**Hand-over after the visit to the catering wholesaler**

They want a hand-cranked bench sausage stuffer for small butchers, caterers and keen home cooks. Their customers make a few kilos at a time and find the cheap machines bend, or need a second person at refilling. They expect to take 4,000 a year.

What they asked for:

- One filling presses out at least 2.3 litres of meat.
- One turn while stuffing gives no more than 0.3 litre, so the casing can be guided. Getting back for a refill takes five turns at most.
- At most 40 N on the handle at the usual 1 bar in the meat.
- Stiff, cold meat reaches 3 bar, and nothing may bend for good. Somebody will also lean on the handle with 150 N when the outlet is blocked. It should survive that unbent too.
- Both hands are in the meat at refilling. Whatever moves out of the way must stay there by itself, even with meat left in the outlet.
- Air caught above the meat must not end up in the casing.
- Casings go over a tube 32 mm outside and at least 150 mm long.
- It stands on 350 x 350 mm of bench. Only the handle and the casing tube may stick out further. The shelf above is 800 mm over the bench, and nothing may touch it at any point of the work.
- One person carries it to the sink and back: 12.5 kg at most.
- Everything that touches meat comes off without tools, for washing by hand in hot water. Salt, fat and wet storage are normal. Food-contact rules (EC 1935/2004) apply.

One hand cranks. The other steadies the machine, or it is clamped to the bench.

Factory cost should stay near 110 euros.

We have the usual metalware shop: sheet cutting, folding, presses, spinning, tube bending, welding, turning, milling, gear cutting and polishing. Regular suppliers do castings, forgings, mouldings, sintered parts, extrusions, springs, heat treatment, plating, powder coating and standard hardware.

# The design

**What the meat asks of the crank**

I start with the bore. A 100 mm bore needs 293 mm of travel for 2.3 litres, and in an upright machine each millimetre of travel counts twice, once for the cylinder and once for the rod that rises out of it. That goes through the 800 mm shelf. A wide bore is short, but its thrust grows with the square. I take 140 mm: 15,394 mm², so 1 bar is 1.54 kN and 3 bar is 4.6 kN.

Lying down is the other layout. There the rod comes out behind the frame at every refill, and only the handle and the casing tube may overhang. So the machine stands upright.

At 140 mm bore, 0.3 litre is 19.5 mm of travel. Five turns for a stroke of 216 mm means at least 43 mm a turn. One speed cannot do both: at 43 mm a turn and a 200 mm crank, 1 bar takes 1,540 × 43 / 1,257 = 53 N before friction, and gives 0.66 litre a turn. I need two speeds.

A rack with a 13-tooth pinion of module 1.5 moves 61.3 mm a turn. A 51-tooth wheel on the same shaft, driven by a second 13-tooth pinion, brings that down to 15.6 mm. Both shafts end in the same 13 mm square, and the user moves the crank from one to the other. Nothing has to shift inside. The shafts turn opposite ways, so clockwise raises the piston on one and lowers it on the other. Thirteen teeth would be undercut, so the pinions have a profile shift of +0.3 and the wheel −0.3, which keeps the centres at 48 mm.

The slow gear needs 19 N at 1 bar without friction; I estimate 27 N with it, and nearly 2 N more for the strong drag spring described below. On that scale 150 N against a blocked outlet makes about 5.5 bar, or 8.5 kN. That is the worst case. A firm 100 N makes 3.7 bar, and I rate cylinder and rack there, above the 3 bar asked.

**Keeping the thrust out of the base**

A single column behind the cylinder would see 4.6 kN at a lever of at least 72 mm, some 330 N m of bending. Two uprights beside the cylinder see little but tension: 2.3 kN each on about 270 mm², or 9 MPa. The base then carries the weight and the steadying hand, and can be 1.5 mm sheet.

The uprights are 2 mm 304 sheet, 128 mm wide and 495 mm tall, with flanges turned outward. I cut and fold them instead of casting them, which needs no tooling of their own and serves the cost aim. The covers are made the same way in 1 mm.

Between the uprights sits the gear seat, an A356 aluminium casting that holds both shafts and two guides for the rack. The same shape in steel would weigh nearly three times as much. Its bores are cut in one piece of metal, so the gear centres do not depend on folded sheet.

**A cylinder that gets out of the way**

A cylinder that only lifts out would have to be held or set down while filling. Mine hangs on four M10 socket screws with their 16 mm heads inward. They are bought parts, which again saves money. The lower brackets have slots open downward: these are the hinge and take all the thrust. The bracket's plate runs 1 mm from the upright, so the lever from plate to plate is only 3 mm. The upper brackets open to the front and drop 2.5 mm over their pins; 0.8 mm of gap above the pin keeps the thrust off them.

With the piston raised 21 mm over the rim, the cylinder tips back 80 degrees until the left lower bracket meets a fifth pin. The angle comes from the meat: with elbow and nozzle full, I estimate the balance point at about 68 degrees. A cylinder 15 mm shorter would balance only at 77.

The raised piston must stay up as well. A ratchet would need releasing with greasy hands. Instead a coil spring presses the slow shaft endways with about 180 N, and its friction, geared up, holds the rack. It costs about 6.5 N on the grip in the fast gear.

**Cylinder, outlet and piston**

The cylinder is deep drawn from 2 mm 304. A rolled and welded one has a seam inside, just where the gasket wipes, to be ground on every piece. A flat clamped floor would see 0.75 × 0.3 × 70² / 2² = 276 MPa at 3 bar, above 304's yield of about 210, so the floor is dished to a radius of 360 mm.

The elbow has a 60 mm outside diameter on a 36 mm bend radius. That is too tight for bending tube, and a wider bend would lift the whole machine, so it is investment cast and welded on. A turned spigot carries an M56 × 2 thread, and a three-winged aluminium nut clamps the nozzle by its flange. The nozzle is a 32 mm tube, 180 mm long, on a pressed cone.

The piston is cast A356 and turned, 0.8 mm clear of the bore all round. A silicone gasket with its lip toward the meat closes the gap. A spring-held valve in the piston lets air out until the meat pushes its disc shut.

The rack is 420 stainless, because it dips into the cylinder. The shafts are 42CrMo4 and the wheel C45, zinc plated and greased with food-grade grease inside the covers. The crank is investment cast 304 with a broached socket. The grip is moulded polypropylene and the feet are moulded rubber. Screws, nuts, washers, spring pin and guide bushes are bought to standard.

**Putting it together**

Brackets, elbow and spigot are welded to the cylinder. The gear seat gets its bushes, rack, wheel, shafts and drag spring; the last bush of each shaft goes in after it, because the pinions pass through the bush bores. The covers go round the seat, and the piston is screwed on the rack below them. The left upright is bolted to the base, the gearbox to the upright, and the right upright is passed over the shaft ends. The crank goes on, and the cylinder is hung from behind with the piston raised. The seat bolts are then tightened with the piston at the cylinder floor, which centres the rack. The nozzle comes last.

**Against the brief**

The model that follows does not yet have the changes called for below; all of them hold up its release.

- 2.3 litres a filling: met. The gasket seals over 182 mm, which is 2.80 litres; at the first filling about 0.4 litre of that stays in elbow and nozzle, which leaves 2.4. A cylinder 15 mm shorter would leave 2.17, too little.
- 0.3 litre a turn: met, 0.24.
- Five turns back: met, 216 / 61.3 = 3.5.
- 40 N at 1 bar: 29 N estimated; to be tested.
- 3 bar without bending: expected to hold; to be tested. A rack pinion tooth sees 4,600 / (19 × 1.5 × 0.33) ≈ 490 MPa, which needs tempered steel. The uprights should start to yield round the lower pins at about 4.4 bar.
- 150 N on a blocked outlet: missed. At 5.5 bar the uprights yield locally at those pins, and a pinion tooth sees about 900 MPa. There is no slip clutch yet; the crank's hub must get one, set at 100 N × 0.2 m = 20 N m or about 3.7 bar, which adds cost and some weight. That pressure rests on my guess at the friction; with none it would be 100 / 19, over 5 bar, so the final setting must come from the pressure measured behind a blocked outlet.
- Staying aside: missed for the cylinder; missed for the piston with the crank on the slow shaft, otherwise to be tested. The cylinder leans on its stop with only about 0.2 N m when the outlet is full. A nudge can swing it back on the hands, so a spring catch that gives way to a firm push must hold it there; its place, shape and force are still to be worked out. With the crank on the fast shaft the piston should stay up: the drag gives about 1.3 N m against 0.16 from rack and piston and roughly 0.5 from a crank arm left level. A spring half as strong would give 0.65 N m, and the piston could sink. On the slow shaft the drag is only 1.3 × 13 / 51 = 0.33 N m, so a level arm can swing down and lower the piston a few millimetres; that takes a stronger spring or a balanced crank.
- Air kept out of the casing: to be tested.
- Casing tube: met, 32 mm outside and 180 mm long.
- Bench space: met, 316 × 316 mm, and at most 345 mm deep while the cylinder tips back. Height: met while stuffing and refilling, 755 mm to the top of the raised rack. Winding the rack out upward for washing takes about 910 mm, which does not fit under the shelf, so it has to be done at the sink, where the brief has the machine carried anyway.
- 12.5 kg: met, 11.3 kg, which leaves 1.2 kg for the changes.
- Off without tools: met, but missed for the valve. Stripping it out of the piston takes a spanner and a screwdriver. It needs a fastening that fingers can undo but cranking can't shake loose, still to be worked out.
- Food contact: to be tested.
- Salt, fat and wet storage: not shown. Piston and nozzle nut are bare A356, which salt can pit; they need a coating fit for food, or another metal. The 420 rack and the zinc-plated shaft ends need a salt-spray test.
- 110 euros: not costed. Parts, labour and the tooling spread over 4,000 a year have to be added up before release. Folded sheet and standard screws as hinge pins serve the cost aim.

Three more weak spots. Standing free, the machine tips at about 111 × 142 / 678 = 23 N across the top of the crank's circle, so it does need the other hand or a clamp. The cylinder holds 3.0 litres to the brim but presses out only 2.8, so it should not be sold as a full 3 litres. And there is only one nozzle size so far.

design.py (build123d, millimetres) builds the pieces and their assembly, and ends with product, the parts list, where each made piece names the folder of its shop programs. Its other words: bodies: what moves as one, the first standing still; joins: how the copies of a body hold; joints: a tree, each at 0 in the pose drawn; after: joints that move first; holds_by: the pair that keeps a setting, or hand, or load; lifts_off: kept on by its weight, or free to be pulled out; stops: copies that meet at the end of a range; couples: gears, screws, belts and cables; followers: pushed along until they touch; springs: their two ends; order: each copy with the way it comes from, and how far; show: about six seconds of the product at work; comes_out: pulls right out; yearly: how many are made in a year; spec: the ratings, loads, sizes and flows of such a product; turn: leaves its place by turning. Part 1 of 2:

FILE: design.py
"""Vertical two-speed sausage stuffer of the 3 litre size: 3.0 litres to the brim, 3.3 with the outlet, 2.8 a stroke."""
from math import acos, cos, degrees, pi, radians, sin, sqrt, tan

from build123d import *


BASE_T, SIDE_T, COVER_T, NOZZLE_T = 1.5, 2, 1, 0.8  # thicknesses

# Base and feet; heights are above the bench
BASE_Z, LIP_Z = 40, 10
BASE_TOP, BASE_KNEE, BASE_SKIRT, BASE_LIP = 260, 303, 306, 316
KNEE_Z, BASE_CORNER, BASE_R, LIP_R = 19, 10, 6, 3
BASE_BOLT_X, BASE_BOLT_Y = 101, 48
FOOT_AT, FOOT_D, FOOT_H = 133, 26, 14
PLATE_T, PLATE_LEG, COLLAR_H = 2, 55, 1.6  # corner plates for the feet

# Uprights
SPAN, DEPTH, TOP_Z = 166, 128, 535
SIDE_R, FLANGE, FLANGE_R = 2, 15, 18
SOLE_L, SOLE_W = 32, 116
PIVOT_Z, LATCH_Z, PIN_WASHER = 179, 309, (11, 22, 2.5)
SHAFT_HOLE, M10_CLEAR, M8_CLEAR, M5_CLEAR = 19, 10.5, 9, 5.5

# Covers
COVER_R, COVER_Z = 1.5, 400
COVER_FLANGE, RACK_HOLE = 21, 27
SCREW_X, SCREW_Y, SCREW_Z = 61, 52, (414, 519)
REAR_LAP, CLINCH_HOLE = 12, 6.4
COVER_H = TOP_Z - COVER_Z

# Drive; x is measured from the rack's axis
FAST_Z, SHAFT_D, SHAFT_END, SQUARE, SQUARE_L = 478, 16, 115, 13, 19
MODULE, PINION_TEETH, WHEEL_TEETH, SHIFT, BACKLASH = 1.5, 13, 51, 0.3, 0.1
RACK_D, RACK_L, SLOW_ANGLE, EDGE, SQUARE_LEAD, CENTRE_HOLE = 25, 356, 33, 0.8, 1, 4
RACK_PITCH_Y, RACK_TEETH, PLAY = 8, 75, 0.08
PITCH = pi * MODULE
CENTRES = MODULE * (PINION_TEETH + WHEEL_TEETH) / 2
FAST_Y = RACK_PITCH_Y + MODULE * (PINION_TEETH / 2 + SHIFT)
SLOW_Y, SLOW_DZ = FAST_Y - CENTRES * sin(radians(SLOW_ANGLE)), -CENTRES * cos(radians(SLOW_ANGLE))
BUSH_D, BUSH_L, BUSH_LEAD, TIGHT, WASHER_T = 24, 15, 0.3, 0.06, 1.5
SHOULDER_X, SPOT_X, SPOT_D = 17, -29.5, 29.5  # one bush is pressed to a shoulder, one flush with a spot face, two flush with the seat's side
RACK_PINION, SLOW_PINION = (-12.5, 13), (SHOULDER_X + BUSH_L + WASHER_T, 51)
WHEEL_X, WHEEL_W, WHEEL_L, WHEEL_HUB = 35, 14, 31, 32
CROSS_PIN_X, CROSS_PIN_D = 57.5, 5
GUIDE_D, GUIDE_L, GUIDE_TIGHT = 30, 20, 0.05
DRAG_D, DRAG_WIRE, DRAG_FREE = 22, 2.5, 27.2  # takes up the slow shaft's end float with 180 N; geared up, its drag holds the raised piston
DRAG_L = SPAN / 2 - BUSH_L - WASHER_T - SLOW_PINION[1]
STUD_THREAD, STUD_L, STUD_TAP, STUD_CORE, STUD_DRILL = (12, 1.75), 21, 24, 10.2, 27  # M12 into the piston

# Gear seat; heights are from the fast shaft
BOLT_Y, BOLT_DZ = -10, (-60, 36)
SEAT_Z, SEAT_T, SEAT_WINDOW, DRAFT = (-70, 49), 17, (-53, 27), 2
CHEEK_X, OUTER_CHEEK_X, BOSS_R, WHEEL_ROOM = (15.5, 32), 67.5, 18, (37, 54)
GUIDE_W, GUIDE_Z = 42, (COVER_Z - FAST_Z, 28)  # the lower guide backs the lower cover, where the piston stops
BOLT_TAP, BOLT_DRILL, SEAT_STOCK = 17, 21, 3

# Cylinder and its brackets
BORE, CYLINDER_Z, CYLINDER_L = 140, 145, 203
FLOOR_R, RIM_R, RIM_D, RIM_EDGE = 7, 5, 159, 0.6
WALL, DISH_R = 2, 360  # the dished floor bears 6.5 bar; 150 N on the grip in the slow gear gives about 5.5
BRACKET_T, BRACKET_R, BRACKET_X, BRACKET_W = 2, 2, 82, 44
PIN_R, SLOT_W, THROAT = 8, 16.4, 22
CREST, NOTCH, LATCH_GAP = 8.4, 2.5, 0.8  # the gap over the upper pins leaves the thrust to the lower ones
UPPER_H, LOWER_ABOVE, LOWER_BELOW = 40, 34, 16
TILT, STOP_ARM = 80, 28  # tipped back past its balance, even with meat in the nozzle, the left lower bracket rests on a fifth pin
STOP = Vector(0, BRACKET_W / 2 + PIN_R, STOP_ARM).rotate(Axis.X, -TILT) + Vector(0, 0, PIVOT_Z)

# Outlet and nozzle
OUTLET_Y, NOZZLE_Z, ELBOW_D, ELBOW_R = -22, 108, 60, 36
SPIGOT_Y, SPIGOT_L, SPIGOT_COLLAR = -75, 28, 8
ELBOW_T, SPIGOT_BORE = 2, 48
OUTLET_THREAD = (56, 2)  # M56 x 2
NUT_D, NUT_L, NUT_LIP, NUT_HOLE = 65, 24, 4, 46
WING_R, WING_ROOT, WING_TIP, WING_FRONT, WING_BACK, WING_TURN = 48, 16, 5, 10, 16, 7
NUT_BACK = NUT_D / 2 - (NUT_L - WING_BACK) * tan(radians(DRAFT))
NOZZLE_D, NOZZLE_L, NOZZLE_TIP = 32, 180, 0.3
CONE_FLANGE, CONE_ROOT, CONE_TOP, CONE_H = 53, 44, 39, 13
REGISTER, NUT_RELIEF, NUT_LEAD = 0.5, 0.3, 0.5  # in the nut: recesses for the nozzle's flange and the thread's run-out, and the mouth's chamfer

# Piston and air valve
PISTON_D, PISTON_H, PISTON_T, PISTON_RIM, RIM_BORE = 138.4, 18, 6, 4.5, 116
HUB_D, HUB_H, RIB_T, RIB_H, RIBS = 34, 30, 5, 17, 4
GROOVE_D, GROOVE_Z, GROOVE_W = 126, 5.5, 9
STRETCH, LIP_SQUEEZE, LIP_END = 0.5, 1, 0.8
VALVE_Y, VALVE_BOSS, VALVE_BOSS_H, POCKET_D, POCKET_H = -37, 26, 16, 18, 11
STEM_D, STEM_HOLE, VENTS, VENT_D, VENT_AT = 8, 8.3, 4, 2.5, 7.4
DISC_D, DISC_T, VALVE_LIFT, VALVE_THREAD, VALVE_THREAD_L = 24, 3, 2.5, (6, 1), 9
DISC_SLOT = 1.5  # a screwdriver holds the pin while its self-locking nut is turned
RECESS_D = DISC_D + 4  # the shut disc lies flush
STEM_L, SPRING_L = (h - DISC_T + VALVE_LIFT for h in (VALVE_BOSS_H, POCKET_H))
SPRING_D, SPRING_WIRE, SPRING_FREE = 11, 0.6, 17

# Crank; x is measured from the mouth of its socket
CRANK_X, CRANK_R, CRANK_HUB, CRANK_HUB_L = 98, 200, 26, 23
ARM_T, ARM_KNEE, ARM_W = 10, (50, 58), (20, 13)
EYE_X, EYE_D, EYE_L = 46, 20, 11
SOCKET, SOCKET_L, SOCKET_PILOT, SOCKET_MOUTH = 13.2, SHAFT_END - CRANK_X, 13.5, 17
PILOT_L = SOCKET_L + 3
GRIP_L, GRIP_D, GRIP_COLLAR, GRIP_COLLAR_L = 73, (16, 19.5), 24, 9
CAP_D, CAP_H, CAP_SUNK, CROSS = 19, 7.5, 5, (8, 1.5, 2)
AXLE_D, AXLE_THREAD, AXLE_THREAD_L, JOURNAL_D, JOURNAL_L = 10, (8, 1.25), 17.5, 12.5, 6
AXLE_L, M8_NUT_H = GRIP_L - CAP_SUNK + 0.5, 6.8

# The piston can sink until its edge meets the dished floor, and can rise to the lower cover
RACK_Z = FAST_Z - 32.5 * PITCH
PISTON_Z = RACK_Z - HUB_H
LIFT = PISTON_Z + PISTON_RIM - CYLINDER_Z - DISH_R + sqrt((DISH_R - WALL - PISTON_RIM) ** 2 - (PISTON_D / 2 - PISTON_RIM) ** 2)
RISE = COVER_Z - COVER_T - RACK_Z
FEED = PITCH * PINION_TEETH / 360
UP = (Align.CENTER, Align.CENTER, Align.MIN)
DOWN = (Align.CENTER, Align.CENTER, Align.MAX)


def outline(*corners):
    """A polygon through corners (x, y), or (x, y, radius) where it is rounded."""
    with BuildSketch() as sketch:
        with BuildLine():
            Polyline([c[:2] for c in corners], close=True)
        make_face()
        for x, y, radius in (c for c in corners if len(c) == 3):
            fillet(sketch.vertices().sort_by_distance((x, y, 0))[0], radius)
    return sketch.sketch if sketch.face().normal_at().Z > 0 else Sketch([-sketch.face()])


def turned(*corners):
    """The outline (radius, z) revolved about z."""
    with BuildPart() as body:
        with BuildSketch(Plane.XZ):
            add(outline(*corners))
        revolve(axis=Axis.Z)
    return body.part


def threaded_end(d, pitch, shoulder, tip):
    """The corners of a male thread, from the relief at its shoulder to the chamfer at its tip."""
    root, way = d / 2 - 0.7 * pitch, 1 if tip > shoulder else -1
    start = shoulder + way * 2 * pitch
    return [(root, shoulder), (root, start), (d / 2, start), (d / 2, tip - way * 0.7 * pitch), (root, tip)]


def channel(width, depth, thickness, radius):
    """A U of sheet: the back's outer face on x = 0, the legs toward +x."""
    half = width / 2
    with BuildSketch() as section:
        add(outline((depth, -half), (depth, half), (0, half, radius + thickness), (0, -half, radius + thickness)))
        half -= thickness
        add(outline((depth, -half), (depth, half), (thickness, half, radius), (thickness, -half, radius)), mode=Mode.SUBTRACT)
    return section.sketch


def gear(teeth, shift):
    """Involute teeth of 20 degrees; the first points along x."""
    pressure, pitch_r = radians(20), MODULE * teeth / 2
    base, root, tip = pitch_r * cos(pressure), pitch_r + MODULE * (shift - 1.25), pitch_r + MODULE * (shift + 1)
    half = (pi / 2 + 2 * shift * tan(pressure) - BACKLASH / MODULE) / teeth + tan(pressure) - pressure
    radii = [root + (tip - root) * k / 6 for k in range(7)]
    flank = [(r, degrees(half - tan(roll := acos(min(base / r, 1))) + roll)) for r in radii]
    with BuildSketch() as sketch:
        with BuildLine():
            for middle in (360 * k / teeth for k in range(teeth)):
                rising, falling = ([Vector(r, 0).rotate(Axis.Z, middle + side * a) for r, a in flank] for side in (-1, 1))
                Spline(rising)
                RadiusArc(rising[-1], falling[-1], -tip)
                Spline(falling[::-1])
                RadiusArc(falling[0], rising[0].rotate(Axis.Z, 360 / teeth), -root)
        make_face()
    return sketch.sketch


def base_form(inset, lip=BASE_LIP):
    """The solid under the base's top face (inset 0) or under its inner face (inset BASE_T)."""
    slope = (BASE_KNEE - BASE_TOP) / 2 / (BASE_Z - KNEE_Z)
    lip_z = LIP_Z + BASE_T - inset
    top = BASE_TOP - 2 * inset * (sqrt(1 + slope**2) - slope)
    knee_z = KNEE_Z - inset * 0.45
    levels = [(lip_z, BASE_SKIRT - 2 * inset * 0.8), (knee_z, BASE_KNEE - 2 * inset * 0.93), (BASE_Z - inset, top)]
    with BuildPart() as form:
        for z, size in levels:
            with BuildSketch(Plane.XY.offset(z)):
                RectangleRounded(size, size, BASE_CORNER - inset)
        loft(ruled=True)
        with BuildSketch(Plane.XY.offset(lip_z)):
            RectangleRounded(lip + 20, lip + 20, BASE_CORNER)
        extrude(amount=-LIP_Z)
        for (z, size), radius in zip(levels, (LIP_R + inset, BASE_R - inset, BASE_R - inset)):
            ring = form.edges().filter_by(lambda e: abs((e @ 0).Z - z) + abs((e @ 1).Z - z) < 0.01 and abs(max(abs(e.center().X), abs(e.center().Y)) - size / 2) < 5)
            fillet(ring, radius)
    return form.part


def make_base():
    with BuildPart() as base:
        add(base_form(0))
        add(base_form(BASE_T), mode=Mode.SUBTRACT)
        with BuildSketch(Plane.XY.offset(LIP_Z)):
            RectangleRounded(BASE_LIP, BASE_LIP, BASE_CORNER + (BASE_LIP - BASE_SKIRT) / 2)
            with GridLocations(2 * BASE_BOLT_X, 2 * BASE_BOLT_Y, 2, 2):
                Circle(M8_CLEAR / 2, mode=Mode.SUBTRACT)
        extrude(amount=BASE_Z, mode=Mode.INTERSECT)
    return base.part


def foot_plate_corners():
    edge = (BASE_SKIRT + BASE_KNEE) / 4 - BASE_T - FOOT_AT - 0.15
    tail = edge - PLATE_LEG
    return [(edge, edge, BASE_CORNER - BASE_T), (tail, edge, 2), (tail, edge - 10, 2), (edge - 10, tail, 2), (edge, tail, 2)]


def make_foot_plate():
    with BuildPart() as plate:
        with BuildSketch():
            add(outline(*foot_plate_corners()))
        extrude(amount=PLATE_T)
        Cylinder((5 + PLATE_T) / 2, PLATE_T + COLLAR_H, align=UP)  # drawn collar, M5
        Hole(5 / 2)
    return plate.part


def make_foot():
    r, recess, seat = FOOT_D / 2, 6, FOOT_H - 6
    with BuildPart() as foot:
        add(turned((recess + 0.5, 0), (r - 1, 0, 3), (r, FOOT_H), (M5_CLEAR / 2, FOOT_H), (M5_CLEAR / 2, seat), (recess, seat, 0.5)))
    return foot.part


def flange_top():
    """The piece cut off the top of an upright's flange: (distance from the inner face, height from the top)."""
    bend = SIDE_T + SIDE_R
    return [(bend, 0), (FLANGE, bend - FLANGE, FLANGE_R)]


def upright_holes(side):
    """(y, z, diameter) in the right (1) or left (-1) upright, seen from outside."""
    holes = [(0, z, M10_CLEAR) for z in (PIVOT_Z, LATCH_Z)]
    holes += [(side * BOLT_Y, FAST_Z + dz, M8_CLEAR) for dz in BOLT_DZ]
    holes += [(y, z, M5_CLEAR) for y in (-SCREW_Y, SCREW_Y) for z in SCREW_Z]
    holes += [(FAST_Y, FAST_Z, SHAFT_HOLE), (SLOW_Y, FAST_Z + SLOW_DZ, SHAFT_HOLE)] if side > 0 else [(-STOP.Y, STOP.Z, M10_CLEAR)]
    return [(y, z - BASE_Z, d) for y, z, d in holes]


def upright(side):
    height, bend = TOP_Z - BASE_Z, SIDE_T + SIDE_R
    relief = bend + SIDE_T
    with BuildPart() as part:
        with BuildSketch():
            add(channel(DEPTH, FLANGE, SIDE_T, SIDE_R))
        extrude(amount=height)
        with BuildSketch(Plane.XZ):
            add(outline((0, 0), (FLANGE, 0), *[(x, height + z, *r) for x, z, *r in flange_top()[::-1]], (0, height)))
        extrude(amount=DEPTH, both=True, mode=Mode.INTERSECT)
        Box(2 * bend, DEPTH - 2 * bend, relief, align=UP, mode=Mode.SUBTRACT)
        with BuildSketch(Plane.XZ):
            add(outline((0, 0, bend), (SOLE_L, 0), (SOLE_L, SIDE_T), (SIDE_T, SIDE_T, SIDE_R), (SIDE_T, relief), (0, relief)))
        extrude(amount=SOLE_W / 2, both=True)
        fillet(part.edges().filter_by(Axis.Z).group_by(Axis.X)[-1], SIDE_T)
        with Locations([(BASE_BOLT_X - SPAN / 2, y) for y in (-BASE_BOLT_Y, BASE_BOLT_Y)]):
            Cylinder(M8_CLEAR / 2, SIDE_T, align=UP, mode=Mode.SUBTRACT)
        with BuildSketch(Plane.YZ):
            for y, z, d in upright_holes(side):
                with Locations((y, z)):
                    Circle(d / 2)
        extrude(amount=SIDE_T, mode=Mode.SUBTRACT)
    return part.part


def make_right_upright():
    return upright(1)


def make_left_upright():
    return upright(-1)


def cover(height, top):
    """A wall on y = 0 with flanges toward +y: two at the sides, one at the bottom, and one of length top."""
    t, bend, inset = COVER_T, COVER_T + COVER_R, DEPTH / 2 - SCREW_Y
    relief = bend + t
    with BuildPart() as part:
        with BuildSketch(Plane.YZ):
            add(outline((COVER_FLANGE, 0), (COVER_FLANGE, t), (t, t, COVER_R), (t, height - t, COVER_R), (top, height - t), (top, height), (0, height, bend), (0, 0, bend)))
        extrude(amount=SPAN / 2 - bend, both=True)
        with Locations((0, top, height)):
            Box(SPAN, top - relief, t, align=(Align.CENTER, Align.MAX, Align.MAX))
        with BuildSketch(Plane.XY.offset(relief)):
            add(channel(SPAN, COVER_FLANGE, t, COVER_R), rotation=90)
        extrude(amount=height - 2 * relief)
        with Locations([(x, inset) for x in (-SCREW_X, SCREW_X)]):
            Cylinder(CLINCH_HOLE / 2, t, align=UP, mode=Mode.SUBTRACT)
        with Locations([Plane.YZ * Pos(inset, z - COVER_Z) for z in SCREW_Z]):
            Cylinder(CLINCH_HOLE / 2, SPAN, mode=Mode.SUBTRACT)
    return part.part


def make_gear_cover():
    with BuildPart() as part:
        add(cover(COVER_H, DEPTH))
        with Locations((0, DEPTH / 2, COVER_H)):
            Hole(RACK_HOLE / 2, COVER_T)
    return part.part


def make_rear_cover():
    return cover(COVER_H - COVER_T, REAR_LAP)  # a piece of its own, as one U is too deep for the brake


def make_lower_cover():
    with BuildPart() as cover:
        with BuildSketch():
            RectangleRounded(SPAN - 1, DEPTH, 3)
            Circle(RACK_HOLE / 2, mode=Mode.SUBTRACT)
            with GridLocations(2 * SCREW_X, 2 * SCREW_Y, 2, 2):
                Circle(M5_CLEAR / 2, mode=Mode.SUBTRACT)
        extrude(amount=COVER_T)
    return cover.part


def drafted(plan, front, back):
    """A plan (x, z) on the seat's parting plane, drawn to y = front and y = back."""
    with BuildPart() as block:
        for reach in (front, back):
            with BuildSketch(Plane.XZ.offset(-BOLT_Y)):
                add(plan)
            extrude(amount=BOLT_Y - reach, taper=DRAFT)
    return block.part


def cheek(x0, x1, *corners):
    """A drafted wall of the seat between x0 and x1, with the outline (y, z)."""
    low, high = SEAT_Z[0] - 20, SEAT_Z[1] + 20
    with BuildPart() as wall:
        add(drafted(outline((x0, low), (x1, low), (x1, high), (x0, high)), -30, 45))
        with BuildSketch(Plane.YZ):
            add(outline(*corners))
        extrude(amount=SPAN, both=True, mode=Mode.INTERSECT)
    return wall.part


def guide_boss(z0, z1):
    half = GUIDE_W / 2
    with BuildPart() as boss:
        add(drafted(outline((-half, z0), (half, z0), (half, z1), (-half, z1)), -half, half))
        with BuildSketch():
            add(outline((-half - 1, -half - 1, 10), (half + 1, -half - 1, 10), (half + 1, half + 1, half), (-half - 1, half + 1, half)))
        extrude(amount=SPAN, both=True, mode=Mode.INTERSECT)
    return boss.part


def seat_casting():
    """A ladder frame with four legs, three cheeks for the shafts and two guides for the rack."""
    end, (low, high), (sill, head), (inner, outer) = SPAN / 2 + SEAT_STOCK, SEAT_Z, SEAT_WINDOW, CHEEK_X
    room_z, room_x = WHEEL_ROOM
    front, back = BOLT_Y - SEAT_T / 2, BOLT_Y + SEAT_T / 2
    fast_back, slow_front, slow_back = FAST_Y + BOSS_R, SLOW_Y - BOSS_R, SLOW_Y + BOSS_R
    fast_boss = [(fast_back, -BOSS_R + 6, BOSS_R), (fast_back, BOSS_R - 6, BOSS_R), (BOLT_Y + 3, head + 6), (BOLT_Y, head + 6)]
    slow_boss = [(BOLT_Y, SLOW_DZ + 28), (slow_front, SLOW_DZ + 11, BOSS_R - 3), (slow_front, SLOW_DZ - 11, BOSS_R - 3), (BOLT_Y, SLOW_DZ - 28)]
    with BuildSketch() as ladder:
        add(outline((-end, low), (end, low), (end, high), (-end, high), (-end, head), (-outer, head, 8), (-outer, sill + 3, 8), (-end, sill + 3)))
        add(outline((-inner, sill, 3), (inner, sill, 3), (inner, head, 3), (-inner, head, 3)), mode=Mode.SUBTRACT)
        add(outline((outer, sill, 3), (OUTER_CHEEK_X, sill, 3), (OUTER_CHEEK_X, head, 3), (room_x, head, 3), (room_x - 4, room_z, 3), (outer, room_z, 3)), mode=Mode.SUBTRACT)
    with BuildPart() as seat:
        add(drafted(ladder.sketch, front, back))
        add(cheek(-outer, -inner, (BOLT_Y, -head - 6), *fast_boss))
        add(cheek(inner, outer, *slow_boss, (slow_back, SLOW_DZ - 11, BOSS_R - 3), (slow_back, SLOW_DZ + 11, BOSS_R - 3)))
        add(cheek(OUTER_CHEEK_X, end, *slow_boss, (slow_back, SLOW_DZ - 14, BOSS_R), *fast_boss[:-1]))
        for z, stock in zip(GUIDE_Z, (SEAT_STOCK - 0.5, -1)):
            add(guide_boss(z - stock, z + GUIDE_L + 2))
    return seat.part


def make_gear_seat():
    with BuildPart() as seat:
        add(seat_casting())
        Box(SPAN, DEPTH, -2 * GUIDE_Z[0], mode=Mode.INTERSECT)
        Hole(GUIDE_D / 2)
        for y, z, reach in ((FAST_Y, 0, SPOT_X), (SLOW_Y, SLOW_DZ, SHOULDER_X)):
            with Locations(Plane.YZ.offset(SPAN / 2) * Pos(y, z)):
                Hole(BUSH_D / 2, SPAN / 2 - reach)
        with Locations(Plane.YZ.offset(SPOT_X) * Pos(FAST_Y, 0)):
            Cylinder(SPOT_D / 2, SEAT_STOCK, align=DOWN, mode=Mode.SUBTRACT)
        for face in (Plane.YZ.offset(SPAN / 2), -Plane.YZ.offset(-SPAN / 2)):
            for dz in BOLT_DZ:
                with Locations(Plane((face.origin.X, BOLT_Y, dz), z_dir=face.z_dir)):
                    Hole(8 / 2, BOLT_TAP)  # M8
                    Hole(6.8 / 2, BOLT_DRILL)
    return seat.part


def make_shaft_bush():
    r, bore = (BUSH_D + TIGHT) / 2, SHAFT_D / 2
    with BuildPart() as bush:
        add(turned((bore, 0), (r - BUSH_LEAD, 0), (r, 1), (r, BUSH_L - 1), (r - BUSH_LEAD, BUSH_L), (bore, BUSH_L)))
    return bush.part

def shaft(start, pinion):
    """A shaft along z with its pinion and the square for the crank."""
    with BuildPart() as part:
        with Locations((0, 0, start)):
            Cylinder((SHAFT_D - PLAY) / 2, SHAFT_END - start, align=UP)
        chamfer(part.edges().filter_by(GeomType.CIRCLE), EDGE)
        with BuildSketch(Plane.XY.offset(pinion[0])):
            add(gear(PINION_TEETH, SHIFT))
        extrude(amount=pinion[1] - pinion[0])
        with BuildSketch(Plane.XY.offset(SHAFT_END)):
            Circle(SHAFT_D)
            Rectangle(SQUARE, SQUARE, mode=Mode.SUBTRACT)
        extrude(amount=-SQUARE_L, mode=Mode.SUBTRACT)
        with Locations((0, 0, SHAFT_END)), PolarLocations(SQUARE / 2, 4):  # lead-in on the flats
            Box(SQUARE_LEAD * sqrt(2), SHAFT_D, SQUARE_LEAD * sqrt(2), rotation=(0, 45, 0), mode=Mode.SUBTRACT)
        with Locations((0, 0, SHAFT_END)):
            Cone(0, CENTRE_HOLE / 2, CENTRE_HOLE / 2, align=DOWN, mode=Mode.SUBTRACT)
    return part.part

def make_fast_shaft():
    with BuildPart() as part:
        add(shaft(RACK_PINION[0] - BUSH_L, RACK_PINION))
        with Locations(Plane.YZ * Pos(0, CROSS_PIN_X)):
            Cylinder(CROSS_PIN_D / 2, 2 * SHAFT_D, mode=Mode.SUBTRACT)
    return part.part


def make_slow_shaft():
    return shaft(SLOW_PINION[0] - BUSH_L, SLOW_PINION)


def make_drag_spring():
    with BuildPart() as spring:
        Cylinder(DRAG_D / 2, DRAG_L, align=UP)
        Hole(DRAG_D / 2 - DRAG_WIRE)
    return spring.part


def make_gear_wheel():
    with BuildPart() as wheel:
        with BuildSketch():
            add(gear(WHEEL_TEETH, -SHIFT))
        extrude(amount=WHEEL_W)
        add(turned((0, 0), (WHEEL_HUB, 0), (WHEEL_HUB, WHEEL_W), (WHEEL_HUB / 2, WHEEL_W, 1), (WHEEL_HUB / 2, WHEEL_L), (0, WHEEL_L)))
        Hole(SHAFT_D / 2)
        with Locations(Plane.YZ * Pos(0, CROSS_PIN_X - WHEEL_X)):
            Cylinder(CROSS_PIN_D / 2, 2 * WHEEL_HUB, mode=Mode.SUBTRACT)
    return wheel.part


def make_rack():
    r, centre = (RACK_D - PLAY) / 2, CENTRE_HOLE / 2
    tip, root = RACK_PITCH_Y + MODULE, RACK_PITCH_Y - 1.25 * MODULE
    wide, narrow = ((PITCH / 2 + BACKLASH) / 2 + (y - RACK_PITCH_Y) * tan(radians(20)) for y in (tip, root))
    with BuildPart() as rack:
        add(turned((0, RACK_L - centre), (centre, RACK_L), (r - EDGE, RACK_L), (r, RACK_L - EDGE), (r, EDGE), (r - EDGE, 0),
                   *threaded_end(*STUD_THREAD, 0, -STUD_L), (centre, -STUD_L), (0, centre - STUD_L)))
        with Locations((0, tip)):
            Box(RACK_D, RACK_D, RACK_L, align=(Align.CENTER, Align.MIN, Align.MIN), mode=Mode.SUBTRACT)
        with BuildSketch(Plane.YZ):
            with Locations([(0, k * PITCH) for k in range(RACK_TEETH)]):
                add(outline((root, -narrow), (tip, -wide), (tip, wide), (root, narrow)))
        extrude(amount=RACK_D, both=True, mode=Mode.SUBTRACT)
    return rack.part


def piston_top():
    """The cast face of the piston, from the rim's inner edge to the hub: (radius, z)."""
    rim, hub = RIM_BORE / 2, HUB_D / 2 + 1.6
    return [(rim, PISTON_H), (rim - 1, PISTON_T, 3), (hub + 0.5, PISTON_T, 1.5), (hub, RIB_H + 1)]


def piston_ribs():
    half, boss, hub = RIB_T / 2, VALVE_BOSS / 2, HUB_D / 2

    def flank(r, top):
        return [(r + 2.5, PISTON_T - 1), (r + 2.5, PISTON_T), (r + 0.4, PISTON_T, 2), (r, top, 1)]

    with BuildPart() as ribs:
        for k in range(RIBS):
            with BuildSketch(Plane.YZ.rotated((0, 0, (k + 0.5) * 360 / RIBS)).offset(hub - 1)):
                add(outline(*flank(half, RIB_H), *[(-y, *rest) for y, *rest in flank(half, RIB_H)[::-1]]))
            extrude(amount=RIM_BORE / 2 - hub + 2)
        with Locations((0, VALVE_Y)):
            add(turned((0, PISTON_T - 1), *flank(boss, VALVE_BOSS_H), (0, VALVE_BOSS_H)))
    return ribs.part


def make_piston():
    r, groove, hub = PISTON_D / 2, GROOVE_D / 2, HUB_D / 2
    with BuildPart() as piston:
        add(turned((0, 0), (r, 0, PISTON_RIM), (r, GROOVE_Z), (groove, GROOVE_Z), (groove, GROOVE_Z + GROOVE_W), (r, GROOVE_Z + GROOVE_W), (r, PISTON_H),
                   *piston_top(), (hub, RIB_H + 1), (hub, HUB_H, 1), (0, HUB_H)))
        add(piston_ribs())
        with Locations((0, 0, HUB_H)):
            Hole(STUD_THREAD[0] / 2, STUD_TAP)
            Hole(STUD_CORE / 2, STUD_DRILL)
        with Locations((0, VALVE_Y)):
            Cylinder(RECESS_D / 2, DISC_T, align=UP, mode=Mode.SUBTRACT)
            Cylinder(POCKET_D / 2, POCKET_H, align=UP, mode=Mode.SUBTRACT)
            Hole(STEM_HOLE / 2)
            with PolarLocations(VENT_AT, VENTS):
                Hole(VENT_D / 2)
    return piston.part


def make_gasket():
    """A U that opens toward the meat, so that pressure spreads the lip; a bevel leads it into the bore."""
    seat, lip, h = GROOVE_D / 2 - STRETCH, BORE / 2 + LIP_SQUEEZE, GROOVE_W
    with BuildPart() as gasket:
        add(turned((seat, 0), (seat + 2.2, 0), (seat + 2.5, h - 3, 0.8), (lip - 3.4, h - 3, 0.8),
                   (lip - 2.6, LIP_END), (lip - 1.2, LIP_END), (lip, LIP_END + 2), (lip - 1.6, h), (seat, h)))
    return gasket.part


def make_valve_pin():
    top = STEM_L + VALVE_THREAD_L
    with BuildPart() as pin:
        add(turned((0, -DISC_T), (DISC_D / 2, -DISC_T, 1), (DISC_D / 2, 0), (STEM_D / 2, 0), (STEM_D / 2, STEM_L), *threaded_end(*VALVE_THREAD, STEM_L, top), (0, top)))
        with Locations((0, 0, -DISC_T)):
            Box(DISC_D, DISC_SLOT, DISC_SLOT, align=UP, mode=Mode.SUBTRACT)
    return pin.part


def make_valve_spring():
    with BuildPart() as spring:
        Cylinder(SPRING_D / 2, SPRING_L, align=UP)
        Hole(SPRING_D / 2 - SPRING_WIRE)
    return spring.part


def can(inset, height):
    """The solid within the cylinder's outer (inset 0) or inner (inset WALL) face."""
    with BuildPart() as body:
        Cylinder(BORE / 2 + WALL - inset, height, align=UP)
        with Locations((0, 0, DISH_R)):
            Sphere(DISH_R - inset, mode=Mode.INTERSECT)
        fillet(body.faces().filter_by(GeomType.CYLINDER).edges().sort_by(Axis.Z)[0], FLOOR_R - inset)
    return body.part


def rim_faces(reach, *edge):
    """The top and the underside of the out-turned rim, from the wall out to reach and back: (radius, z)."""
    inner, under, start = BORE / 2, CYLINDER_L - WALL, CYLINDER_L - 2 * RIM_R
    return [(inner, start), (inner, CYLINDER_L, RIM_R), (reach, CYLINDER_L, *edge)], [(reach, under, *edge), (inner + WALL, under, RIM_R - WALL), (inner + WALL, start)]


def make_cylinder():
    top, underside = rim_faces(RIM_D / 2, RIM_EDGE)  # a flat flange, trimmed square; both its edges are rounded for the fingers
    with BuildPart() as cylinder:
        add(can(0, top[0][1]))
        add(can(WALL, top[0][1]), mode=Mode.SUBTRACT)
        add(turned(*top, *underside))
        with Locations((0, OUTLET_Y)):
            Hole(ELBOW_D / 2 - ELBOW_T)
    return cylinder.part


BRACKET_LEG = BRACKET_X - sqrt((BORE / 2 + WALL) ** 2 - (BRACKET_W / 2 - BRACKET_T) ** 2)


def lower_slot():
    """Open downward: the hinge, which carries the piston's thrust. The pin's axis is at (0, 0)."""
    half = [(THROAT / 2, -LOWER_BELOW - 1), (SLOT_W / 2, -10, 3), (SLOT_W / 2, PIN_R, PIN_R)]
    return half + [(-y, *rest) for y, *rest in half[::-1]]


def upper_slot():
    """A throat from the front to a notch, into which the cylinder drops with a click."""
    top = CREST + NOTCH + LATCH_GAP
    half = [(-BRACKET_W, THROAT / 2), (-17, THROAT / 2, 3), (-10, CREST, 6), (-6.2, CREST, 2), (-3.5, top, 5), (SLOT_W / 2, top, PIN_R)]
    return half + [(y, -z, *radius) for y, z, *radius in half[::-1]]


def bracket(low, high, slot):
    with BuildPart() as part:
        with BuildSketch(Plane.XY.offset(low)):
            add(channel(BRACKET_W, BRACKET_LEG, BRACKET_T, BRACKET_R))
        extrude(amount=high - low)
        with BuildSketch(Plane.YZ):
            add(outline(*slot))
        extrude(amount=BRACKET_LEG, mode=Mode.SUBTRACT)
    return part.part


def make_lower_bracket():
    return bracket(-LOWER_BELOW, LOWER_ABOVE, lower_slot())


def make_upper_bracket():
    return bracket(-UPPER_H / 2, UPPER_H / 2, upper_slot())


ELBOW_UP, ELBOW_OUT = CYLINDER_Z + FLOOR_R - NOZZLE_Z, OUTLET_Y - SPIGOT_Y


def elbow_body(radius, past=0):
    """A round bar bent like the elbow; its two axes cross at the origin."""
    with BuildPart() as body:
        with BuildLine():
            FilletPolyline((0, 0, ELBOW_UP + past), (0, 0, 0), (0, -ELBOW_OUT - past, 0), radius=ELBOW_R)
        with BuildSketch(Plane.XY.offset(ELBOW_UP + past)):
            Circle(radius)
        sweep()
    return body.part


def elbow_cores(past=0):
    """The two halves of the passage, which meet at the mitre and draw out straight."""
    bore, mitre = ELBOW_D / 2 - ELBOW_T, Plane((0, 0, 0), z_dir=(0, 1, 1))
    halves = []
    for turn, keep in ((0, Keep.TOP), (90, Keep.BOTTOM)):
        with BuildPart() as core:
            add(elbow_body(bore + 0.3, past))
            Cylinder(bore, 4 * ELBOW_D, rotation=(turn, 0, 0), mode=Mode.INTERSECT)
            split(bisect_by=mitre, keep=keep)
        halves.append(core.part)
    return halves


def floor_over_elbow():
    return Pos(0, -OUTLET_Y, CYLINDER_Z - NOZZLE_Z) * can(0, CYLINDER_L)


def make_elbow():
    with BuildPart() as elbow:
        add(elbow_body(ELBOW_D / 2))
        for hollow in (*elbow_cores(), floor_over_elbow()):
            add(hollow, mode=Mode.SUBTRACT)
    return elbow.part


def make_spigot():
    r, bore = ELBOW_D / 2, SPIGOT_BORE / 2
    with BuildPart() as spigot:
        add(turned((r - ELBOW_T, 0), (r, 0), (r, SPIGOT_COLLAR), *threaded_end(*OUTLET_THREAD, SPIGOT_COLLAR, SPIGOT_L), (bore, SPIGOT_L), (bore, SPIGOT_COLLAR)))
    return spigot.part


def nut_casting():
    """The front face lies on z = 0."""
    r = NUT_D / 2
    with BuildPart() as nut:
        with BuildSketch(Plane.XY.offset(WING_BACK)):
            Circle(r)
            with PolarLocations(0, 3):
                add(outline((r - 5, -WING_ROOT / 2), (WING_R, -WING_TIP / 2, 2), (WING_R, WING_TIP / 2, 2), (r - 5, WING_ROOT / 2)))
            fillet([v for v in vertices() if abs(Vector(v).length - r) < 0.01], 14)
        extrude(amount=-WING_BACK, taper=DRAFT)
        add(turned((0, 0), (r - 2, 0, 6), (WING_R + 1, WING_FRONT), (WING_R + 1, WING_BACK), (0, WING_BACK)), mode=Mode.INTERSECT)
        with Locations((0, 0, WING_BACK)):
            Cone(r, NUT_BACK, NUT_L - WING_BACK, align=UP)
    return nut.part


def nut_lip():
    """(radius, z) from the nut's front to the step behind the nozzle's flange."""
    hole, flange = NUT_HOLE / 2, CONE_FLANGE / 2 + 0.2
    return [(hole, 0), (hole, NUT_LIP - EDGE), (hole + EDGE, NUT_LIP), (flange, NUT_LIP), (flange, NUT_LIP + REGISTER)]


def make_nozzle_nut():
    (d, pitch), step = OUTLET_THREAD, NUT_LIP + REGISTER
    relief, start = d / 2 + NUT_RELIEF, step + 2 * pitch
    with BuildPart() as nut:
        add(nut_casting())
        add(turned((0, 0), *nut_lip(), (relief, step), (relief, start), (d / 2, start), (d / 2, NUT_L - NUT_LEAD), (d / 2 + NUT_LEAD, NUT_L), (0, NUT_L)), mode=Mode.SUBTRACT)
    return nut.part


def cone_face(inset, rim):
    """The nozzle cone's outer (inset 0) or inner (inset NOZZLE_T) face: (radius, z)."""
    return [(rim, NOZZLE_T - inset), (CONE_ROOT / 2 - 0.77 * inset, NOZZLE_T - inset, 2 + inset), (CONE_TOP / 2 - 0.77 * inset, CONE_H - inset, 4 - inset), (0, CONE_H - inset)]


def make_nozzle_cone():
    with BuildPart() as cone:
        add(turned(*cone_face(0, CONE_FLANGE / 2), *cone_face(NOZZLE_T, CONE_FLANGE / 2)[::-1]))
        Hole(NOZZLE_D / 2 - NOZZLE_T)
    return cone.part


def make_nozzle_tube():
    with BuildPart() as tube:
        Cylinder(NOZZLE_D / 2, NOZZLE_L, align=UP)
        chamfer(tube.edges().sort_by(Axis.Z)[-1], NOZZLE_TIP)
        Hole(NOZZLE_D / 2 - NOZZLE_T)
    return tube.part


def crank_casting():
    """The hub lies along x, and the arm hangs down."""
    knee_x, knee_z = ARM_KNEE
    shoulder, wrist = CRANK_HUB_L - 4, EYE_X + EYE_L - 1
    with BuildPart() as crank:
        with BuildSketch(Plane.XZ):
            add(outline((shoulder - 1.3 * ARM_T, -6), (knee_x - ARM_T, -knee_z - 4, 45), (wrist - ARM_T + 1, -CRANK_R), (wrist, -CRANK_R), (knee_x, -knee_z, 55), (shoulder, -6)))
        extrude(amount=ARM_W[0], both=True)
        with BuildSketch(Plane.YZ):
            add(outline((-ARM_W[0] / 2, 0), (-ARM_W[1] / 2, -CRANK_R), (ARM_W[1] / 2, -CRANK_R), (ARM_W[0] / 2, 0)))
        extrude(amount=CRANK_R, mode=Mode.INTERSECT)
        fillet(crank.edges().filter_by(lambda e: abs((e @ 0).Z - (e @ 1).Z) > 1), 2.5)
        for x, z, d, length in ((0, 0, CRANK_HUB, CRANK_HUB_L), (EYE_X, -CRANK_R, EYE_D, EYE_L)):
            with Locations(Plane.YZ.offset(x) * Pos(0, z)):
                add(turned((0, 0), (d / 2, 0, 1), (d / 2, length, 1), (0, length)))
    return crank.part


def make_crank():
    with BuildPart() as crank:
        add(crank_casting())
        with BuildSketch(Plane.YZ):
            Rectangle(SOCKET, SOCKET)
        extrude(amount=SOCKET_L, mode=Mode.SUBTRACT)
        with Locations(Plane.YZ):
            Cylinder(SOCKET_PILOT / 2, PILOT_L, align=UP, mode=Mode.SUBTRACT)  # room for the broach's chips
            Cone(SOCKET_MOUTH / 2, 0, SOCKET_MOUTH / 2, align=UP, mode=Mode.SUBTRACT)
            with Locations((0, -CRANK_R)):
                Hole(AXLE_THREAD[0] / 2)
    return crank.part


def make_grip():
    neck, collar, floor = GRIP_L - GRIP_COLLAR_L, GRIP_COLLAR / 2, GRIP_L - CAP_SUNK
    with BuildPart() as grip:
        add(turned((AXLE_D / 2 + 0.15, 0), (GRIP_D[0] / 2, 0, 1), (GRIP_D[1] / 2, neck, 4), (collar, GRIP_L - 5, 3), (collar, GRIP_L, 1.5), (CAP_D / 2 + 0.5, GRIP_L),
                   (CAP_D / 2 + 0.3, floor), (JOURNAL_D / 2 + 0.25, floor)))
    return grip.part


def axle_shank():
    return [(AXLE_D / 2, 0), (AXLE_D / 2, AXLE_L - JOURNAL_L - 3), (JOURNAL_D / 2, AXLE_L - JOURNAL_L), (JOURNAL_D / 2, AXLE_L), (CAP_D / 2, AXLE_L)]


def axle_dome():
    return [(CAP_D / 2, AXLE_L + CAP_H - 2, 1), (CROSS[0] / 2 + 1, AXLE_L + CAP_H, 4)]


def make_grip_axle():
    length, width, depth = CROSS
    with BuildPart() as axle:
        add(turned((0, -AXLE_THREAD_L), *threaded_end(*AXLE_THREAD, 0, -AXLE_THREAD_L)[::-1], *axle_shank(), *axle_dome(), (0, AXLE_L + CAP_H)))
        with BuildSketch(Plane.XY.offset(AXLE_L + CAP_H)):
            for turn in (0, 90):
                SlotOverall(length, width, rotation=turn)
        extrude(amount=-depth, mode=Mode.SUBTRACT)
    return axle.part


# Standard parts
def ring(bore, outside, height):
    return turned((bore / 2, 0), (outside / 2, 0), (outside / 2, height), (bore / 2, height))


def hexagon(flats, height):
    with BuildPart() as head:
        with BuildSketch():
            RegularPolygon(flats / 2, 6, major_radius=False)
        extrude(amount=height)
        r, c = flats / 2, flats / 10
        add(turned((0, 0), (r, 0), (r + 1.6 * c, 1.2 * c), (r + 1.6 * c, height - 1.2 * c), (r, height), (0, height)), mode=Mode.INTERSECT)
    return head.part


def make_bolt():
    with BuildPart() as bolt:
        add(hexagon(13, 5.3))
        Cylinder(4, 16, align=DOWN)
    return bolt.part


def make_nut():
    with BuildPart() as nut:
        add(hexagon(13, M8_NUT_H))
        Hole(4)
    return nut.part


def make_insert_nut(d, flats, steel, height):
    with BuildPart() as nut:
        add(hexagon(flats, steel))
        add(turned((0, steel), (0.47 * flats, steel), (0.47 * flats, height, 0.8), (0, height)))
        Hole(d / 2)
    return nut.part


def make_domed_nut():
    with BuildPart() as nut:
        add(hexagon(16, 8))
        add(turned((0, 0), (7.6, 0), (7.6, 20, 7.5), (0, 20)))
        Cylinder(5, 12, align=UP, mode=Mode.SUBTRACT)
    return nut.part


def make_cylinder_pin():
    with BuildPart() as screw:
        add(turned((0, -16), (5, -16), (5, 0), (8, 0), (8, 9), (7.1, 10), (0, 10)))
        with BuildSketch(Plane.XY.offset(10)):
            RegularPolygon(4, 6, major_radius=False)
        extrude(amount=-5.5, mode=Mode.SUBTRACT)
    return screw.part


def make_pan_screw(length):
    with BuildPart() as screw:
        add(turned((0, -length), (2.5, -length), (2.5, 0), (4.75, 0), (4.75, 3.7, 2.1), (0, 3.7)))
        with BuildSketch(Plane.XY.offset(3.7)):
            Rectangle(4.8, 1)
            Rectangle(1, 4.8)
        extrude(amount=-2.2, mode=Mode.SUBTRACT)
    return screw.part


def make_clinch_nut():
    return turned((2.5, -0.9), (CLINCH_HOLE / 2, -0.9), (CLINCH_HOLE / 2, 0), (4.35, 0), (4.35, 2), (2.5, 2))


if __name__ == "__main__":
    def facing(x, y, z, way):
        """Puts a piece at (x, y, z) with its own z along way."""
        return Plane((x, y, z), x_dir=(0, 1, 0) if way[0] else (1, 0, 0), z_dir=way).location

    RIGHT, FORWARD, BELOW = (1, 0, 0), (0, -1, 0), (0, 0, -1)
    inside, outside, slow_z = SPAN / 2, SPAN / 2 + SIDE_T, FAST_Z + SLOW_DZ
    corners = [Rot(0, 0, 90 * k) * Pos(FOOT_AT, FOOT_AT) for k in range(4)]
    soles = [(s * BASE_BOLT_X, y) for s in (1, -1) for y in (-BASE_BOLT_Y, BASE_BOLT_Y)]
    pins = [(s, 0, z) for s in (1, -1) for z in (PIVOT_Z, LATCH_Z)] + [(-1, STOP.Y, STOP.Z)]
    side_screws = [(s, y, z) for s in (1, -1) for y in (-SCREW_Y, SCREW_Y) for z in SCREW_Z]
    under_screws = [(x, y) for x in (-SCREW_X, SCREW_X) for y in (-SCREW_Y, SCREW_Y)]
    shafts = [(SPOT_X, FAST_Y, FAST_Z), (SHOULDER_X, SLOW_Y, slow_z)]
    bushes = [(x, y, z) for start, y, z in shafts for x in (start, inside - BUSH_L)]
    washers = [(x, y, z) for start, y, z in shafts for x in (start + BUSH_L, inside - BUSH_L - WASHER_T)]
    mesh = 90 - SLOW_ANGLE + ((270 - SLOW_ANGLE) * WHEEL_TEETH - 180) / PINION_TEETH
    flange_y = SPIGOT_Y - SPIGOT_L
    eye_x, grip_z = CRANK_X + EYE_X + EYE_L, FAST_Z - CRANK_R
    valve_z, latch_z = PISTON_Z + DISC_T - VALVE_LIFT, LATCH_Z + PIN_R - CREST - NOTCH
    bolt, nut, bush, pin, screw, clinch = make_bolt(), make_insert_nut(8, 13, M8_NUT_H, 9.2), make_shaft_bush(), make_cylinder_pin(), make_pan_screw(6), make_clinch_nut()
    plate, foot, foot_screw, dome = make_foot_plate(), make_foot(), make_pan_screw(12), make_domed_nut()
    lower, upper = make_lower_bracket(), make_upper_bracket()

    assembly = Compound(children=[
        Pos(0, 0, 0) * make_base(),  # Base-1
        *[at * Pos(0, 0, FOOT_H) * plate for at in corners],  # Foot plate
        *[at * foot for at in corners],  # Foot
        *[at * facing(0, 0, FOOT_H - 6, BELOW) * foot_screw for at in corners],  # Foot screw
        Pos(inside, 0, BASE_Z) * make_right_upright(),  # Right upright-1
        Pos(-inside, 0, BASE_Z) * Rot(0, 0, 180) * make_left_upright(),  # Left upright-1
        *[Pos(x, y, BASE_Z + SIDE_T) * bolt for x, y in soles],  # Base bolt

        *[facing(x, y, BASE_Z - BASE_T, BELOW) * ring(8.4, 16, 1.6) for x, y in soles],  # Base washer
        *[facing(x, y, BASE_Z - BASE_T - 1.6, BELOW) * nut for x, y in soles],  # Base nut
        *[facing(s * inside, y, z, (-s, 0, 0)) * pin for s, y, z in pins],  # Cylinder pin
        *[facing(s * outside, y, z, (s, 0, 0)) * ring(*PIN_WASHER) for s, y, z in pins],  # Pin washer
        *[facing(s * (outside + PIN_WASHER[2]), y, z, (s, 0, 0)) * Rot(0, 0, 30) * dome for s, y, z in pins],  # Domed nut
        Pos(0, 0, FAST_Z) * make_gear_seat(),  # Gear seat-1
        *[facing(s * outside, BOLT_Y, FAST_Z + dz, (s, 0, 0)) * bolt for s in (1, -1) for dz in BOLT_DZ],  # Seat bolt
        *[facing(*at, RIGHT) * bush for at in bushes],  # Shaft bush

        *[Pos(0, 0, FAST_Z + z) * ring(RACK_D, GUIDE_D + GUIDE_TIGHT, GUIDE_L) for z in GUIDE_Z],  # Guide bush
        facing(0, FAST_Y, FAST_Z, RIGHT) * make_fast_shaft(),  # Fast shaft-1
        facing(WHEEL_X, FAST_Y, FAST_Z, RIGHT) * make_gear_wheel(),  # Gear wheel-1
        facing(CROSS_PIN_X, FAST_Y + WHEEL_HUB / 2, FAST_Z, FORWARD) * ring(3, CROSS_PIN_D + 0.09, WHEEL_HUB),  # Spring pin-1
        *[facing(*at, RIGHT) * ring(16.1, 22, WASHER_T) for at in washers],  # Thrust washer
        facing(0, SLOW_Y, slow_z, RIGHT) * Rot(0, 0, mesh) * make_slow_shaft(),  # Slow shaft-1
        facing(SLOW_PINION[1], SLOW_Y, slow_z, RIGHT) * make_drag_spring(),  # Drag spring-1
        Pos(0, 0, RACK_Z) * make_rack(),  # Rack-1
        Pos(0, -DEPTH / 2, COVER_Z) * make_gear_cover(),  # Gear cover-1
        Pos(0, DEPTH / 2, COVER_Z) * Rot(0, 0, 180) * make_rear_cover(),  # Rear cover-1
        Pos(0, 0, COVER_Z - COVER_T) * make_lower_cover(),  # Lower cover-1
        *[facing(s * (inside - COVER_T), y, z, (-s, 0, 0)) * clinch for s, y, z in side_screws],  # Clinch nut
        *[Pos(x, y, COVER_Z + COVER_T) * clinch for x, y in under_screws],  # Clinch nut
        *[facing(s * outside, y, z, (s, 0, 0)) * screw for s, y, z in side_screws],  # Cover screw
        *[facing(x, y, COVER_Z - COVER_T, BELOW) * screw for x, y in under_screws],  # Cover screw
        Pos(0, 0, PISTON_Z) * make_piston(),  # Piston-1
        Pos(0, 0, PISTON_Z + GROOVE_Z) * make_gasket(),  # Gasket-1
        Pos(0, VALVE_Y, valve_z) * make_valve_pin(),  # Valve pin-1
        Pos(0, VALVE_Y, valve_z) * make_valve_spring(),  # Valve spring-1
        Pos(0, VALVE_Y, PISTON_Z + VALVE_BOSS_H) * make_insert_nut(6, 10, 5.2, 7),  # Valve nut-1
        Pos(0, 0, CYLINDER_Z) * make_cylinder(),  # Cylinder-1
        *[Rot(0, 0, turn) * Pos(-BRACKET_X, 0, PIVOT_Z) * lower for turn in (180, 0)],  # Lower bracket
        *[Pos(0, 0, latch_z) * Rot(0, turn, 0) * Pos(-BRACKET_X, 0, 0) * upper for turn in (180, 0)],  # Upper bracket
        Pos(0, OUTLET_Y, NOZZLE_Z) * make_elbow(),  # Elbow-1
        facing(0, SPIGOT_Y, NOZZLE_Z, FORWARD) * make_spigot(),  # Spigot-1
        facing(0, flange_y, NOZZLE_Z, FORWARD) * make_nozzle_cone(),  # Nozzle cone-1
        facing(0, flange_y - CONE_H, NOZZLE_Z, FORWARD) * make_nozzle_tube(),  # Nozzle tube-1
        facing(0, flange_y - NOZZLE_T - NUT_LIP, NOZZLE_Z, (0, 1, 0)) * Rot(0, 0, -WING_TURN) * make_nozzle_nut(),  # Nozzle nut-1
        Pos(CRANK_X, FAST_Y, FAST_Z) * make_crank(),  # Crank-1
        facing(eye_x, FAST_Y, grip_z, RIGHT) * make_nut(),  # Lock nut-1
        facing(eye_x + M8_NUT_H, FAST_Y, grip_z, RIGHT) * make_grip_axle(),  # Grip axle-1
        facing(eye_x + M8_NUT_H + 0.25, FAST_Y, grip_z, RIGHT) * make_grip(),  # Grip-1
    ])


STAINLESS, POLISHED = "stainless steel 304", "polished stainless steel"


def made(name, material=STAINLESS, finish=POLISHED, **more):
    return name, {"folder": name.lower().replace(" ", "_"), "material": material, "finish": finish, **more}


def bought(name, what, material=STAINLESS, finish="stainless steel", **more):
    return name, {"bought": what, "material": material, "finish": finish, **more}


def thread(male, d, pitch, start, end):
    return {"male": male, "d": d, "pitch": pitch, "from": start, "to": end}


def copies(name, *numbers):
    return [f"{name}-{n}" for n in numbers]


def put(names, way, travel, **more):
    return {"put": [names] if isinstance(names, str) else names, "from": way, "travel": travel, **more}


def clinched(name, right, left, bottom, out):
    nuts = ((right, [-10, 0, 0]), (left, [10, 0, 0]), (bottom, [0, 0, 10]))
    return {"group": name, "steps": [{"put": [f"{name}-1"]}, *[{"put": copies("Clinch nut", *numbers), "path": [way, [0, out, 0]]} for numbers, way in nuts]]}


X, Y, Z, NEG_X, NEG_Y, NEG_Z = [1, 0, 0], [0, 1, 0], [0, 0, 1], [-1, 0, 0], [0, -1, 0], [0, 0, -1]
FOUR = (1, 2, 3, 4)
RAISED, LOWERED = RISE / FEED, -LIFT / FEED
THRUST = 0.1 * pi * BORE**2 / 4  # newtons at the working pressure of 1 bar

product = {
    "name": "Vertical two-speed sausage stuffer, 3 litre size (3.0 litres to the brim, 2.8 a stroke)",
    "yearly": 4000,
    "pieces": dict([
        *map(made, ["Base", "Foot plate", "Right upright", "Left upright", "Gear cover", "Rear cover", "Lower cover", "Cylinder", "Lower bracket", "Upper bracket", "Elbow", "Nozzle cone", "Nozzle tube"]),
        made("Foot", "rubber NBR", "black rubber"),
        made("Gear seat", "aluminium A356", "aluminium"),
        made("Shaft bush", "phosphor bronze", "bronze"),
        made("Fast shaft", "alloy steel 42CrMo4", "zinc steel"),
        made("Slow shaft", "alloy steel 42CrMo4", "zinc steel"),
        made("Gear wheel", "steel C45", "zinc steel"),
        made("Rack", "stainless steel 420", "stainless steel", threads=[thread(True, *STUD_THREAD, [0, 0, -STUD_L], [0, 0, -3.5])]),
        made("Piston", "aluminium A356", "aluminium", threads=[thread(False, *STUD_THREAD, [0, 0, HUB_H], [0, 0, HUB_H - STUD_TAP])]),
        made("Gasket", "silicone", "white rubber"),
        made("Valve pin", finish="stainless steel"), made("Valve spring", finish="stainless steel"), made("Drag spring", finish="stainless steel"),
        made("Spigot", threads=[thread(True, *OUTLET_THREAD, [0, 0, SPIGOT_L], [0, 0, SPIGOT_COLLAR + 4])]),
        made("Nozzle nut", "aluminium A356", "polished aluminium", threads=[thread(False, *OUTLET_THREAD, [0, 0, NUT_L], [0, 0, NUT_LIP + REGISTER + 4])]),
        made("Crank", threads=[thread(False, *AXLE_THREAD, [EYE_X + EYE_L, 0, -CRANK_R], [EYE_X, 0, -CRANK_R])]),
        made("Grip axle", "alloy steel 42CrMo4", "chrome", threads=[thread(True, *AXLE_THREAD, [0, 0, -AXLE_THREAD_L], [0, 0, -2.5])]),
        made("Grip", "PP", "black plastic"),
        bought("Foot screw", "ISO7045 M5x12"), bought("Cover screw", "ISO7045 M5x6"),
        bought("Clinch nut", "CLINCH M5", "stainless steel 420"),
        bought("Base bolt", "ISO4017 M8x16"), bought("Base washer", "ISO7089 M8"), bought("Base nut", "ISO7040 M8"),
        bought("Seat bolt", "ISO4017 M8x16"), bought("Lock nut", "ISO4032 M8"), bought("Valve nut", "ISO7040 M6"),
        bought("Cylinder pin", "ISO4762 M10x16"), bought("Pin washer", "DIN 1441 washer 11 x 22 x 2.5", grams=5.6), bought("Domed nut", "DIN1587 M10"),
        bought("Thrust washer", "DIN 988 hardened support washer 16 x 22 x 1.5", "spring steel", "blackened steel", grams=2),
        bought("Spring pin", "ISO 8752 spring pin 5 x 32", "spring steel", "blackened steel", grams=3),
        bought("Guide bush", "ISO 2795 sintered bronze bush 25 x 30 x 20", "sintered bronze", "bronze", grams=30),
    ]),
    "bodies": {
        "frame": ["Base-1"],
        "fast shaft": ["Fast shaft-1", "Gear wheel-1", "Spring pin-1"],
        "slow shaft": ["Slow shaft-1", "Drag spring-1"],
        "crank": ["Crank-1", "Lock nut-1", "Grip axle-1"],
        "grip": ["Grip-1"],
        "rack": ["Rack-1", "Piston-1", "Gasket-1", "Valve spring-1"],
        "valve": ["Valve pin-1", "Valve nut-1"],
        "cylinder": ["Cylinder-1", *copies("Lower bracket", 1, 2), *copies("Upper bracket", 1, 2), "Elbow-1", "Spigot-1", "Nozzle cone-1", "Nozzle tube-1", "Nozzle nut-1"],
    },
    "joins": [  # all welds are TIG; the elbow is welded outside and inside its bore
        *[[name, "Base-1", "weld"] for name in copies("Foot plate", *FOUR)],
        *[[name, "Cylinder-1", "weld"] for name in [*copies("Lower bracket", 1, 2), *copies("Upper bracket", 1, 2), "Elbow-1"]],
        ["Spigot-1", "Elbow-1", "weld"], ["Nozzle tube-1", "Nozzle cone-1", "weld"],
        *[[name, "Gear seat-1", "press"] for name in [*copies("Shaft bush", *FOUR), *copies("Guide bush", 1, 2)]],
        *[[name, "Gear cover-1", "press"] for name in copies("Clinch nut", 1, 2, 5, 6, 9, 11)],
        *[[name, "Rear cover-1", "press"] for name in copies("Clinch nut", 3, 4, 7, 8, 10, 12)],
        ["Spring pin-1", "Gear wheel-1", "press"], ["Spring pin-1", "Fast shaft-1", "press"],
    ],
